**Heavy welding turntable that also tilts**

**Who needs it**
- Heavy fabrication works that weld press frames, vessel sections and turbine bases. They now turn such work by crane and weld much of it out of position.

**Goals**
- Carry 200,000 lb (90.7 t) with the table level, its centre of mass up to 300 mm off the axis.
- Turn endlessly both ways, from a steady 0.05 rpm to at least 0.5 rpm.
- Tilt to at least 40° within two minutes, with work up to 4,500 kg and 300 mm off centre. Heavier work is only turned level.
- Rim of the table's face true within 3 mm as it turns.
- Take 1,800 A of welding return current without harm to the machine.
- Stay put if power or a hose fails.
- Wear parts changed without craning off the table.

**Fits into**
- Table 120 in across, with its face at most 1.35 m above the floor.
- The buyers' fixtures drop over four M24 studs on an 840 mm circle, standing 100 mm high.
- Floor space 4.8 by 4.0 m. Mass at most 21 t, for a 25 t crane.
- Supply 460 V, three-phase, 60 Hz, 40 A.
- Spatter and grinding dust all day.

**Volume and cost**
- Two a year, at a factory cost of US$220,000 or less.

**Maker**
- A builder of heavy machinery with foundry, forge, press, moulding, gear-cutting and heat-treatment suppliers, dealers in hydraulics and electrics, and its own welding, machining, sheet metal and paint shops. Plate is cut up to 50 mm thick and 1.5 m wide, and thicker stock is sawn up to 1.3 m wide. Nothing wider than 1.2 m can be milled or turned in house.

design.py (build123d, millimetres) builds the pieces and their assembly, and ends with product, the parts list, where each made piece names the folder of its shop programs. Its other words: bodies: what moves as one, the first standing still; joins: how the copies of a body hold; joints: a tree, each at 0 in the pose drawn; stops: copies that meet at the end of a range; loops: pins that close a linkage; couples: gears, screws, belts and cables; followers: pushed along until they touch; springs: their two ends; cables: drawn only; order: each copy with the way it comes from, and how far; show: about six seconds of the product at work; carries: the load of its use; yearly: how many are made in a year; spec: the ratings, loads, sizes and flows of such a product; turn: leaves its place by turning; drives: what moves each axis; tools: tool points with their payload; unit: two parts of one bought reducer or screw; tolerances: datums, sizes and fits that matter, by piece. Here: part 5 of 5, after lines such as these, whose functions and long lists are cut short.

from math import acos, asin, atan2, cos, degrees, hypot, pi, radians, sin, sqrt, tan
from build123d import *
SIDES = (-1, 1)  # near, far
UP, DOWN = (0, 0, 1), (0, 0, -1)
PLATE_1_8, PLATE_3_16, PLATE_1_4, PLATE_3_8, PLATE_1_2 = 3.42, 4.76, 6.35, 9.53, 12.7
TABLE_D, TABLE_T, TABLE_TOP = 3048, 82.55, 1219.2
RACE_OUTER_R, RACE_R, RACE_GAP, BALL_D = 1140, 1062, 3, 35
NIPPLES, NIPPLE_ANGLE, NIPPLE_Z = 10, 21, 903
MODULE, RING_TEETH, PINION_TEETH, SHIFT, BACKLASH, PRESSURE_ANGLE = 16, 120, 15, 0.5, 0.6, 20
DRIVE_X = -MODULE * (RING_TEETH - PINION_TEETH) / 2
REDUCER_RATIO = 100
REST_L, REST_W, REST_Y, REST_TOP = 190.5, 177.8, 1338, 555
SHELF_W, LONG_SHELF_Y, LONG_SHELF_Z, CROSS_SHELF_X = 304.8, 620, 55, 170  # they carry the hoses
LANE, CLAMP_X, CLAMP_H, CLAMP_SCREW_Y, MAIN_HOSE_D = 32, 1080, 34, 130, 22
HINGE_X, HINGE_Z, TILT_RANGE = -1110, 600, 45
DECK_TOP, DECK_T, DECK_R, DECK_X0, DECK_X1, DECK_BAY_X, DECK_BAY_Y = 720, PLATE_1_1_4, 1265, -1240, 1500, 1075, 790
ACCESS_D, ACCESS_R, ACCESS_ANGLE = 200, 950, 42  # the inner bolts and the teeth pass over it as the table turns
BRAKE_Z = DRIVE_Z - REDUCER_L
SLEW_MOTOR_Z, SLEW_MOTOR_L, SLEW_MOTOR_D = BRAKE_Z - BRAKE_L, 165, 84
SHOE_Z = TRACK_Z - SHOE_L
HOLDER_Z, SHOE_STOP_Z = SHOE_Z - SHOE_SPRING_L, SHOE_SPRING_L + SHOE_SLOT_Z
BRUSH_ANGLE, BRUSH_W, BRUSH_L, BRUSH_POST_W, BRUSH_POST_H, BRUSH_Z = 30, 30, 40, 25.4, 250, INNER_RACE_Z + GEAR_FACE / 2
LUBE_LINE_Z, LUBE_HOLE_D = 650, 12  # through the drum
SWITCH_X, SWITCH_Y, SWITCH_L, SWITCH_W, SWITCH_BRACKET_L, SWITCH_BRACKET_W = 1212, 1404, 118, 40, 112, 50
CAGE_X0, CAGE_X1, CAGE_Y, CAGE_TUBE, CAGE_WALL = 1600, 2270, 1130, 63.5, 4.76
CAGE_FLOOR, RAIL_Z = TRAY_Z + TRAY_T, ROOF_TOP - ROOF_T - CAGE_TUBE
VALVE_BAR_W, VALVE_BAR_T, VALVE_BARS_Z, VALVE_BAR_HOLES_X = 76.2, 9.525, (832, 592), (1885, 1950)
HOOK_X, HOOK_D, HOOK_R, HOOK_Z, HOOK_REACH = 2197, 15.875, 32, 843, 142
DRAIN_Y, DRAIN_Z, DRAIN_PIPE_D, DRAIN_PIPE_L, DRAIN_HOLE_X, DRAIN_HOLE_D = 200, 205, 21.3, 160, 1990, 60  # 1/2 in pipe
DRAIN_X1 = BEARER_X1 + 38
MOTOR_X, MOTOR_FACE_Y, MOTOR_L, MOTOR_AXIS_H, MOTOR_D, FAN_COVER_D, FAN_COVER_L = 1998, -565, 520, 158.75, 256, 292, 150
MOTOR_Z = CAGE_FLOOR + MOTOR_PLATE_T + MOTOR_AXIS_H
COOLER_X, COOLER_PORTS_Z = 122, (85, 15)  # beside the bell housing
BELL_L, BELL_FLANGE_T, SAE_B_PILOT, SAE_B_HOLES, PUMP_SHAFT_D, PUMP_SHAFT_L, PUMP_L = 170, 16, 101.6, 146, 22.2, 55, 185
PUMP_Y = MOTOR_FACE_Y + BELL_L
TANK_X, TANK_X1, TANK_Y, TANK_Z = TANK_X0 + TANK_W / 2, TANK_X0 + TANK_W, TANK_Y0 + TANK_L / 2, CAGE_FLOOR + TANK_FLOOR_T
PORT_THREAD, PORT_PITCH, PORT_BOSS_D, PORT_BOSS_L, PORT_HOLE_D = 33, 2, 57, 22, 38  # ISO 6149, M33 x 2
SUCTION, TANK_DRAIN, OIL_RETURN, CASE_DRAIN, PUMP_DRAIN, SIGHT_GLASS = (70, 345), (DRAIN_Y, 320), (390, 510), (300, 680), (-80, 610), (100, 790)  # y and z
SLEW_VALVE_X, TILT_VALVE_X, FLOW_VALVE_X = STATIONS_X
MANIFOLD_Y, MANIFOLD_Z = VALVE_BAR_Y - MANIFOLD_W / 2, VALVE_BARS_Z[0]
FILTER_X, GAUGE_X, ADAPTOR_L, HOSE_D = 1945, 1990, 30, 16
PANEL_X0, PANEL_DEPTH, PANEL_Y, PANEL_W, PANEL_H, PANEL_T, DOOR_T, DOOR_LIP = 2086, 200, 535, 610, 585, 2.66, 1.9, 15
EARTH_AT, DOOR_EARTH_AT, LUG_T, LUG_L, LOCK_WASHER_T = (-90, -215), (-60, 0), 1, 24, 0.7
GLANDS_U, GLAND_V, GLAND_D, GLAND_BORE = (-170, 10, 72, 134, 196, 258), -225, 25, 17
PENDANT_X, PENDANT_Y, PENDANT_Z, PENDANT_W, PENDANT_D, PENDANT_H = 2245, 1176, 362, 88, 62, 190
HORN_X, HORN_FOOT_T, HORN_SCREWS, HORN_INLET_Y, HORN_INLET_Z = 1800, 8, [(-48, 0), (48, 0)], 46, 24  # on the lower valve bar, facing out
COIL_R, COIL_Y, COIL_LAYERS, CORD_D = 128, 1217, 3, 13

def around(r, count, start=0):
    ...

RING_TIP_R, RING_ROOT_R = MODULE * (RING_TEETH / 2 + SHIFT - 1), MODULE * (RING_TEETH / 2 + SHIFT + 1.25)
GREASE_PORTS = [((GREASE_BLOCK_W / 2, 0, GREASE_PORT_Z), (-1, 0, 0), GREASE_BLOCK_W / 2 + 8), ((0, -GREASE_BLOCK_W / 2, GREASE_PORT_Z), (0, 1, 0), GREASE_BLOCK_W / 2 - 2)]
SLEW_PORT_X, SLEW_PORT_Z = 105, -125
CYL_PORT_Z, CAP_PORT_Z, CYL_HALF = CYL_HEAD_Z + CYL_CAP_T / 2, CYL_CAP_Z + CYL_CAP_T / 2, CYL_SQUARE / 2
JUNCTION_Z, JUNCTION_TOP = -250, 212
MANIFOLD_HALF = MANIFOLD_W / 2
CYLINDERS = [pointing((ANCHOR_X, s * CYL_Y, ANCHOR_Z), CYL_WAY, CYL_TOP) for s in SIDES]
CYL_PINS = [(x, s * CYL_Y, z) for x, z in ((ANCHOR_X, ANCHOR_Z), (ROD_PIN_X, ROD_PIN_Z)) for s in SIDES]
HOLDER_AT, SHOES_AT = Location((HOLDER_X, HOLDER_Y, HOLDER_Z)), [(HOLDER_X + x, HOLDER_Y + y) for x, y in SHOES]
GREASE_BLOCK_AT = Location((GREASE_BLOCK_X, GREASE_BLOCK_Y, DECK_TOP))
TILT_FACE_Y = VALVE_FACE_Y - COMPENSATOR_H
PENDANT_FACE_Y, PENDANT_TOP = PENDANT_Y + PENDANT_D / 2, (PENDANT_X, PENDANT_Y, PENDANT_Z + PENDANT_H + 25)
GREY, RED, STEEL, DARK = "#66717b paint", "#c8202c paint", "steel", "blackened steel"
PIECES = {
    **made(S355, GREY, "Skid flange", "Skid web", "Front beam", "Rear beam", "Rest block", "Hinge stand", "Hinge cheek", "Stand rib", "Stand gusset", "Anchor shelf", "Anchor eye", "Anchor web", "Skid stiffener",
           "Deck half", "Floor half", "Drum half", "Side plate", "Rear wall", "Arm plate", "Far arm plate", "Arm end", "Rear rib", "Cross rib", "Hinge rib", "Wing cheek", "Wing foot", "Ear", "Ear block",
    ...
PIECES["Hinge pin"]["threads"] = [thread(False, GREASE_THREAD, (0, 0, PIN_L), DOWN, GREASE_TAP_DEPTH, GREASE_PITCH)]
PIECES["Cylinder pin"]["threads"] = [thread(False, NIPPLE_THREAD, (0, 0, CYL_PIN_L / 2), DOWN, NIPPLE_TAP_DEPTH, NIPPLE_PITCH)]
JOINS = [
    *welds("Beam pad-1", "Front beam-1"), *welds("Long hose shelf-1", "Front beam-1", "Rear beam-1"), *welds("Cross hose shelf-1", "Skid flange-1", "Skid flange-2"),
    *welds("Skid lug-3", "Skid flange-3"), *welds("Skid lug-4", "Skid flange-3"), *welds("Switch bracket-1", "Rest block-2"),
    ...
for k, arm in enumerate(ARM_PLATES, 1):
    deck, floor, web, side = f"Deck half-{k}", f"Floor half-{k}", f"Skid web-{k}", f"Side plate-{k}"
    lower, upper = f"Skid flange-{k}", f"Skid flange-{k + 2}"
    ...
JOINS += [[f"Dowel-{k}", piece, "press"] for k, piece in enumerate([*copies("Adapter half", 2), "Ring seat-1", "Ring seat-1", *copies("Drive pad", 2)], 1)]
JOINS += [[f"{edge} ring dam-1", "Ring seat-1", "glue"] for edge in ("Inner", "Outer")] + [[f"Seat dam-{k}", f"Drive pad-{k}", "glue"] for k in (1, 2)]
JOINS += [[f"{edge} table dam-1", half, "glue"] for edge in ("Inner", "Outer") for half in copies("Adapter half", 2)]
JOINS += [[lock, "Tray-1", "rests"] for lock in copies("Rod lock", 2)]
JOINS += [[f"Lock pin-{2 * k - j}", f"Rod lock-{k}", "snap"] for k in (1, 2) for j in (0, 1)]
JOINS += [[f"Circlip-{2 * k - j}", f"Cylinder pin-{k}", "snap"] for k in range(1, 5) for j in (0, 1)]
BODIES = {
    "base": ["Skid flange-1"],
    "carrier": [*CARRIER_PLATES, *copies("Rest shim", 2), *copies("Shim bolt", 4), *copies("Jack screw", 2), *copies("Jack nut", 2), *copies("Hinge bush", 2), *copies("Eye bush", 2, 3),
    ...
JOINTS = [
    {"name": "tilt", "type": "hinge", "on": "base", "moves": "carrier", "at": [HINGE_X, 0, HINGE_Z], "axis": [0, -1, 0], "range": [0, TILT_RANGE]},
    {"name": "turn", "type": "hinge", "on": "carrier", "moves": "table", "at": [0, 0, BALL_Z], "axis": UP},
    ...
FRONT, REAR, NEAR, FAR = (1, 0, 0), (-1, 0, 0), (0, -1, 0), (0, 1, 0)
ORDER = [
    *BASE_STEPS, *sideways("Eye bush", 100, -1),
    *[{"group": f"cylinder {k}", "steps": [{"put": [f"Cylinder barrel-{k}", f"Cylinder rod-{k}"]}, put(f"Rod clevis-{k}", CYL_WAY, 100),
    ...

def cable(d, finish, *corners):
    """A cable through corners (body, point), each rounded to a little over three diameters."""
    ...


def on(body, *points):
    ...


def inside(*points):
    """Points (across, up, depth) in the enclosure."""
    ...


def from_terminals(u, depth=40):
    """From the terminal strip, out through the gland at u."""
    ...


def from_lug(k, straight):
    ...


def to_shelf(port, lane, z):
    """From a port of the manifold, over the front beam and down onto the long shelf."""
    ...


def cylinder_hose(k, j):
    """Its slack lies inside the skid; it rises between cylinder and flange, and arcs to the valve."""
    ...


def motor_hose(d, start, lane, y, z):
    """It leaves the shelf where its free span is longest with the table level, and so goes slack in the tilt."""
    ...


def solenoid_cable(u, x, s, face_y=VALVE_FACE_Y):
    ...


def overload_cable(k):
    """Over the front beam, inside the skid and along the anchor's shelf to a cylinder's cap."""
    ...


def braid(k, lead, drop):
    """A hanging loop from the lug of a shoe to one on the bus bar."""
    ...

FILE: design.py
def grease_line(first):
    """A tube on the ring seat, from one nipple to the next."""
    angles = [NIPPLE_ANGLE + 360 / NIPPLES * (first + k / 6) for k in range(7)]
    ends = [(RACE_OUTER_R + 26, angle) for angle in (angles[0], angles[-1])]
    return cable(6, HOSE_GREY, *on("carrier", *[(*around(r, 1, angle)[0], NIPPLE_Z) for r, angle in [ends[0], *[(1192, angle) for angle in angles], ends[1]]]))


def lubricator_line():
    """Down from the box, along the arm, through the drum, and up through the deck to the brush."""
    x, y, z = (GREASE_BLOCK_AT * Location(GREASE_PORTS[1][0])).position
    edge, back = DECK_X1 + 6, RING_TIP_R - BRUSH_L - BRUSH_POST_W
    inner = [(1200, BRUSH_ANGLE, LUBE_LINE_Z), (1000, BRUSH_ANGLE, LUBE_LINE_Z), *[(ACCESS_R - ACCESS_D / 2 + 12, ACCESS_ANGLE, level) for level in (LUBE_LINE_Z, BRUSH_Z)],
             (back - 70, BRUSH_ANGLE, BRUSH_Z), (back, BRUSH_ANGLE, BRUSH_Z)]
    return cable(6, HOSE_GREY, *on("carrier", (x, y, z), (x, y - 50, z), (edge, y - 50, z), (edge, y - 50, LUBE_LINE_Z), (edge, DECK_BAY_Y - 10, LUBE_LINE_Z), (1300, DECK_BAY_Y - 10, LUBE_LINE_Z),
                                   *[(*around(r, 1, angle)[0], level) for r, angle, level in inner]))


def horn_cable():
    """Under the lower valve bar, and up into the horn."""
    u, v, x, y, z = GLANDS_U[1], GLAND_V + 5.2, PANEL_X0 - 80, CAGE_Y + HORN_INLET_Z, 500
    return cable(6, CORD, *inside((u, STRIP_V, 34), (u, v, 34), (u, v, -80)),
                 *on("base", (x, PANEL_Y + u, z), (x, y, z), (HORN_X, y, z), (HORN_X, y, VALVE_BARS_Z[1] - HORN_INLET_Y)))


def pendant_cable():
    centre = Vector(HOOK_X, 0, HOOK_Z + (HOOK_D + CORD_D) / 2 + 1 - COIL_R)
    pitch = CORD_D + 1
    turns = [(COIL_R + pitch * (2 - ring if layer % 2 == 0 else ring), COIL_Y + pitch * (2 - layer)) for layer in range(COIL_LAYERS) for ring in range(3)]
    lead = cable(CORD_D, CORD, *from_terminals(GLANDS_U[4], 52), *on("base", (PANEL_X0 - 90, 960, 430), (2060, 1090, 480), (2060, 1245, 480), (2075, 1245, 290), (2150, 1245, 205), (2260, 1245, 205),
                                                                   (2340, 1245, 320), (2362, 1245, 600)))
    for r, y in turns:
        lead["through"] += [["base", list(centre + Vector(r * cos(a), y, r * sin(a))), [-sin(a), 0, cos(a)]] for a in (k * pi / 2 for k in range(4))]
    lead["through"] += [["base", list(centre + Vector(COIL_R - pitch, COIL_Y - 8, 0)), UP], ["base", list(centre + Vector(55, PENDANT_Y + 15, 70)), REAR],
                        ["base", list(centre + Vector(0, PENDANT_Y, 5)), DOWN], ["pendant", PENDANT_TOP, DOWN]]
    return lead


HOSE, HOSE_GREY, CORD = "black rubber", "#66717b rubber", "black rubber"
EARTH_WIRE = "#5a9a30 plastic"
LANES = [LONG_SHELF_Y + LANE * k for k in range(-3, 4)]
DROP_X, SHELF_HOSE_Z, PORTS_Z = 1212, LONG_SHELF_Z + PLATE_1_2 + MAIN_HOSE_D / 2 + 1, MANIFOLD_Z - MANIFOLD_HALF - ADAPTOR_L
STRIP_V, TANK_HOSE_X, PUMP_BACK = -132.5, TANK_X1 + PORT_BOSS_L + ADAPTOR_L, PUMP_Y + PUMP_L
SLEW_PORTS_Z, JUNCTION = SLEW_MOTOR_Z + SLEW_PORT_Z, (MOTOR_X + 80, MOTOR_FACE_Y + JUNCTION_Z, MOTOR_Z + 180)
COOLER_IN, COOLER_OUT = ((MOTOR_X + COOLER_X, PUMP_Y + 20, MOTOR_Z + z) for z in COOLER_PORTS_Z)

# Rails: 460 V three-phase, 21 A, from the site, through the disconnect and 35 A fuses; 115 V, 2 A, from the fused control transformer; 24 V, 2 A, from the valve driver;
#   oil, 41 l/min and 210 bar at most, from the pump, and back through filter and cooler; welding return, 2000 A, from the bare track under the table
#   through four shoes and braids to the insulated bus bar. Earth: from the supply by the disconnect's earth terminal to the terminal strip, a boss in the enclosure, and by a long strap to the door.
# Pump motor: contactor and overload relay, by the motor cable (4 x 6 mm2). Pump: a load-sensing line from the manifold, and a case drain.
# Slew motor: flow valve and directional valve, by two hoses and a case drain. Brake: released by the slew motor's working pressure, by the brake line.
# Cylinders: compensator and tilt valve, 16 l/min at most, by two hoses each, held by their counterbalance valves.
# Directional valve: 115 V from the safety relay, switched by the logic relay. Flow valve and tilt valve: the valve driver, ramped, at the speed of the pendant's dial, when the logic relay allows it.
# Logic relay: by the terminal strip it reads the pendant's four-way switch, the level switch and both set points of both overload switches.
# Level switch: it limits the turning speed when tilted, and slows the tilt to a creep for the last 10 mm onto the rests.
# Overload switches: in the cylinders' caps, behind the counterbalance valves, so that they feel the load at all times; each is earthed by a fourth core at its plug. On the rests, 200 bar locks lifting out.
#   Each lift halts as the level switch opens, until the table has made a proof turn there (100 s at full speed), where the lever is shortest: work that passes 200 bar in any
#   position is set down again, long before the valves give at 275. Further up, 200 bar stops turning, lifting and lowering, and 15 bar (work that nears the hinge's plumb line) turning and lifting.
# Horn: 115 V from the control transformer by the terminal strip, not through the safety relay's contacts, so that it sounds with the pump stopped too.
#   The logic relay switches it on at 200 bar and, with the carrier off the rests, at 15 bar.
# Stop button: on the pendant, by its cable to the safety relay, which drops the contactor and all solenoids, so that the brake sets.
CABLES = [
    cable(38, HOSE, *on("base", (TANK_HOSE_X, *SUCTION), (2050, *SUCTION), (MOTOR_X, -150, MOTOR_Z - 35), (MOTOR_X, PUMP_BACK, MOTOR_Z - 35))),
    cable(MAIN_HOSE_D, HOSE, *on("base", (MOTOR_X, PUMP_BACK, MOTOR_Z + 40), (MOTOR_X, -60, MOTOR_Z + 40), (1930, 300, 470), (1930, 800, 470), (1845, MANIFOLD_Y - 18, 560), (1845, MANIFOLD_Y - 18, PORTS_Z))),
    cable(MAIN_HOSE_D, HOSE, *on("base", (1845, MANIFOLD_Y + 18, PORTS_Z), (1845, MANIFOLD_Y + 18, 500), (1965, 900, 560), (1965, 390, 560), (COOLER_IN[0], -150, COOLER_IN[2]), COOLER_IN)),
    cable(MAIN_HOSE_D, HOSE, *on("base", COOLER_OUT, (COOLER_OUT[0], -150, COOLER_OUT[2]), (2010, *OIL_RETURN), (TANK_HOSE_X, *OIL_RETURN))),
    cable(12, HOSE, *on("base", (MOTOR_X, PUMP_Y + 50, MOTOR_Z + 75), (MOTOR_X, PUMP_Y + 50, PUMP_DRAIN[1]), (1950, *PUMP_DRAIN), (TANK_HOSE_X, *PUMP_DRAIN))),
    cable(8, HOSE, *on("base", (MOTOR_X, PUMP_Y + 170, MOTOR_Z + 100), (MOTOR_X, -180, MOTOR_Z + 100), (2040, -100, 640), (2040, 980, 640), (2020, MANIFOLD_Y, 700), (2020, MANIFOLD_Y, PORTS_Z + ADAPTOR_L))),
    cable(HOSE_D, HOSE, *on("base", (TANK_HOSE_X, *TANK_DRAIN), (DRAIN_HOLE_X, *TANK_DRAIN), (DRAIN_HOLE_X, DRAIN_Y, DRAIN_Z), (DRAIN_X1 - DRAIN_PIPE_L, DRAIN_Y, DRAIN_Z))),
    motor_hose(MAIN_HOSE_D, to_shelf(4, LANES[2], 495), LANES[2], 88, SLEW_PORTS_Z + 15),
    motor_hose(MAIN_HOSE_D, to_shelf(5, LANES[1], 470), LANES[1], 52, SLEW_PORTS_Z + 15),
    motor_hose(12, on("base", (TANK_HOSE_X, *CASE_DRAIN), (1945, *CASE_DRAIN), (1945, LANES[0], 640), (1860, LANES[0], 470), (DROP_X, LANES[0], 470), (DROP_X, LANES[0], SHELF_HOSE_Z)), LANES[0], 42, SLEW_PORTS_Z - 20),
    cable(8, HOSE, *on("carrier", (DRIVE_X, SLEW_PORT_X, SLEW_PORTS_Z), (DRIVE_X, 160, SLEW_PORTS_Z), (DRIVE_X, 160, BRAKE_Z - 60), (DRIVE_X, 75, BRAKE_Z - 60))),
    *[cylinder_hose(k, j) for k in (0, 1) for j in (0, 1)],
    *[cable(12, GREY, *on(f"barrel {k}", *[(place * Location((x, 0, z))).position for x, z in ((CYL_HALF + 82, CYL_PORT_Z - 32), (CYL_HALF + 82, 510), (CYL_HALF + 45, 400), (CYL_HALF + 45, CAP_PORT_Z), (CYL_HALF, CAP_PORT_Z))]))
      for k, place in enumerate(CYLINDERS, 1)],  # steel tube, so that no hose holds the load
    grease_line(2), grease_line(6),
    braid(1, 0, 76), braid(2, 3, 76), braid(3, 1, 54), braid(4, 2, 54), lubricator_line(),
    cable(15, CORD, *on("base", (2010, 1090, CAGE_FLOOR + 9), (1990, 960, CAGE_FLOOR + 9)), *inside((GLANDS_U[5], GLAND_V, -110), (GLANDS_U[5], GLAND_V, 62), (GLANDS_U[5], 272, 62), (70, 272, 62), (70, 218, 62))),
    cable(12, CORD, *inside((38, 195, 55), (-130, 195, 55))),
    cable(5, EARTH_WIRE, *inside((102, 150, 50), (160, 150, 50), (160, -87.5, 50))),
    cable(5, EARTH_WIRE, *inside((-5, -110, 55), (-40, -110, 55), (-40, -185, 55)), *from_lug(0, 26)[::-1]),
    cable(5, EARTH_WIRE, *from_lug(1, 21), *inside((-135, EARTH_AT[1], 150), (-260, EARTH_AT[1], 150), (-260, 0, 150), (-110, 0, 150)), *from_lug(2, 26)[::-1]),
    cable(12, CORD, *inside((-170, 130, 45), (-170, 75, 45))),
    cable(15, HOSE_GREY, *inside((GLANDS_U[0], -75, 68), (GLANDS_U[0], GLAND_V, 68), (GLANDS_U[0], GLAND_V, -90)),
          *on("base", (PANEL_X0 - 60, 120, 420), (2190, -150, 420), (2190, -620, 520), (2190, *JUNCTION[1:]), JUNCTION)),
    cable(6, CORD, *inside((-130, 170, 45), (-20, 170, 45), (-20, 85, 45))),
    cable(6, CORD, *inside((40, 60, 60), (97.5, 60, 60))),
    cable(6, CORD, *inside((120, -10, 40), (120, -87.5, 40))),
    cable(6, CORD, *inside((120, 90, 70), (120, 115, 70), (-105, 115, 70), (-105, 45, 70), (-142.5, 45, 70))),
    cable(6, CORD, *inside((205, 110, 40), (205, 55, 40))),
    cable(6, CORD, *inside((205, -35, 40), (205, -87.5, 40))),
    *[solenoid_cable(GLANDS_U[1] + 3.5 * s, SLEW_VALVE_X, s) for s in SIDES], *[solenoid_cable(GLANDS_U[2] + 3.5 * s, TILT_VALVE_X, s, TILT_FACE_Y) for s in SIDES],
    solenoid_cable(GLANDS_U[3] - 3.5, FLOW_VALVE_X, -1), overload_cable(0), overload_cable(1),
    cable(6, CORD, *from_terminals(GLANDS_U[3] + 3.5), *on("base", (1935, 760, 400), (1900, 930, 400), (1565, 930, 440), (1565, 1450, 440), (1150, 1450, 440), (1150, SWITCH_Y, REST_TOP + 11), (SWITCH_X, SWITCH_Y, REST_TOP + 11))),
    pendant_cable(), horn_cable(),
]

PAYLOAD_KG, GRAVITY = 90718, 9.81
product = {
    "name": "Hydraulic welding positioner turntable, 200,000 lb",
    "yearly": 2,
    "pieces": PIECES,
    "bodies": BODIES,
    "joins": JOINS,
    "joints": JOINTS,
    "loops": [{"between": [f"rod {k}", "carrier"], "at": CYL_PINS[k + 1], "axis": [0, 1, 0]} for k in (1, 2)],
    "stops": [{"joint": "tilt", "at": 0, "between": [f"Rest shim-{k}", f"Rest block-{k}"]} for k in (1, 2)],
    "couples": [
        {"follows": "pinion", "drive": "turn", "ratio": RING_TEETH / PINION_TEETH, "between": ["Pinion-1", "Slewing ring geared race-1"]},
        {"follows": "motor", "drive": "pinion", "ratio": REDUCER_RATIO, "between": ["Reducer input-1", "Reducer output-1"], "unit": True},
    ],
    "followers": [{"joint": f"shoe {k}", "between": [f"Return shoe-{k}", "Table-1"], "toward": 1} for k in range(1, 5)],
    "springs": [{"copy": f"Shoe spring-{k}", "from": ["carrier", [x, y, HOLDER_Z]], "to": [f"shoe {k}", [x, y, SHOE_Z]]} for k, (x, y) in enumerate(SHOES_AT, 1)],
    # At 200 bar both cylinders tilt the carrier (145 kN m) with 10,000 lb of work, 12 in off centre, and their counterbalance valves are its brake
    "drives": [
        {"joint": "turn", "by": ["Slew motor-1", "Slew motor shaft-1"], "rated": 75000, "peak": 94000, "speed": 3.6, "brake": True},
        {"joint": "tilt", "by": ["Cylinder barrel-1", "Cylinder rod-1"], "rated": 207000, "peak": 218000, "speed": 1.3, "brake": True},
    ],
    # The payload holds with the table level, on the hinge and the rest blocks, where the cylinders carry nothing and the overload switches lock the tilt out
    "tools": [{"on": "Table-1", "at": [0, 0, TABLE_TOP], "payload_kg": PAYLOAD_KG}],
    "carries": [{"on": ["Table-1"], "newtons": PAYLOAD_KG * GRAVITY}],
    "tolerances": {"together": [["Adapter half", "Table"], ["Drive pad", "Drive seat"]]},
    "cables": CABLES,
    "order": ORDER,
    "show": [
        {"move": {"tilt": 0.5}, "seconds": 0.3},
        {"move": {"turn": 360}, "seconds": 2, "steady": True},
        {"move": {"tilt": TILT_RANGE, "turn": 450}, "seconds": 2},
        {"move": {"turn": 540}, "seconds": 1, "steady": True},
        {"move": {"tilt": 0}, "seconds": 1.5},
    ],
    "spec": {"grams": 18615000, "size": [4293, 3556, None], "volts": 460, "watts": 11200,
             "loads": [{"in": "Hatch-1", "bar": 0.1}, {"in": "Cylinder barrel-1", "bar": 210}],  # the tank is vented
             "flows": [{"of": "oil", "bar": 0.1, "in": [TANK_HOSE_X - 5, *OIL_RETURN], "out": [TANK_HOSE_X - 5, *SUCTION], "bore": 12}]},
}
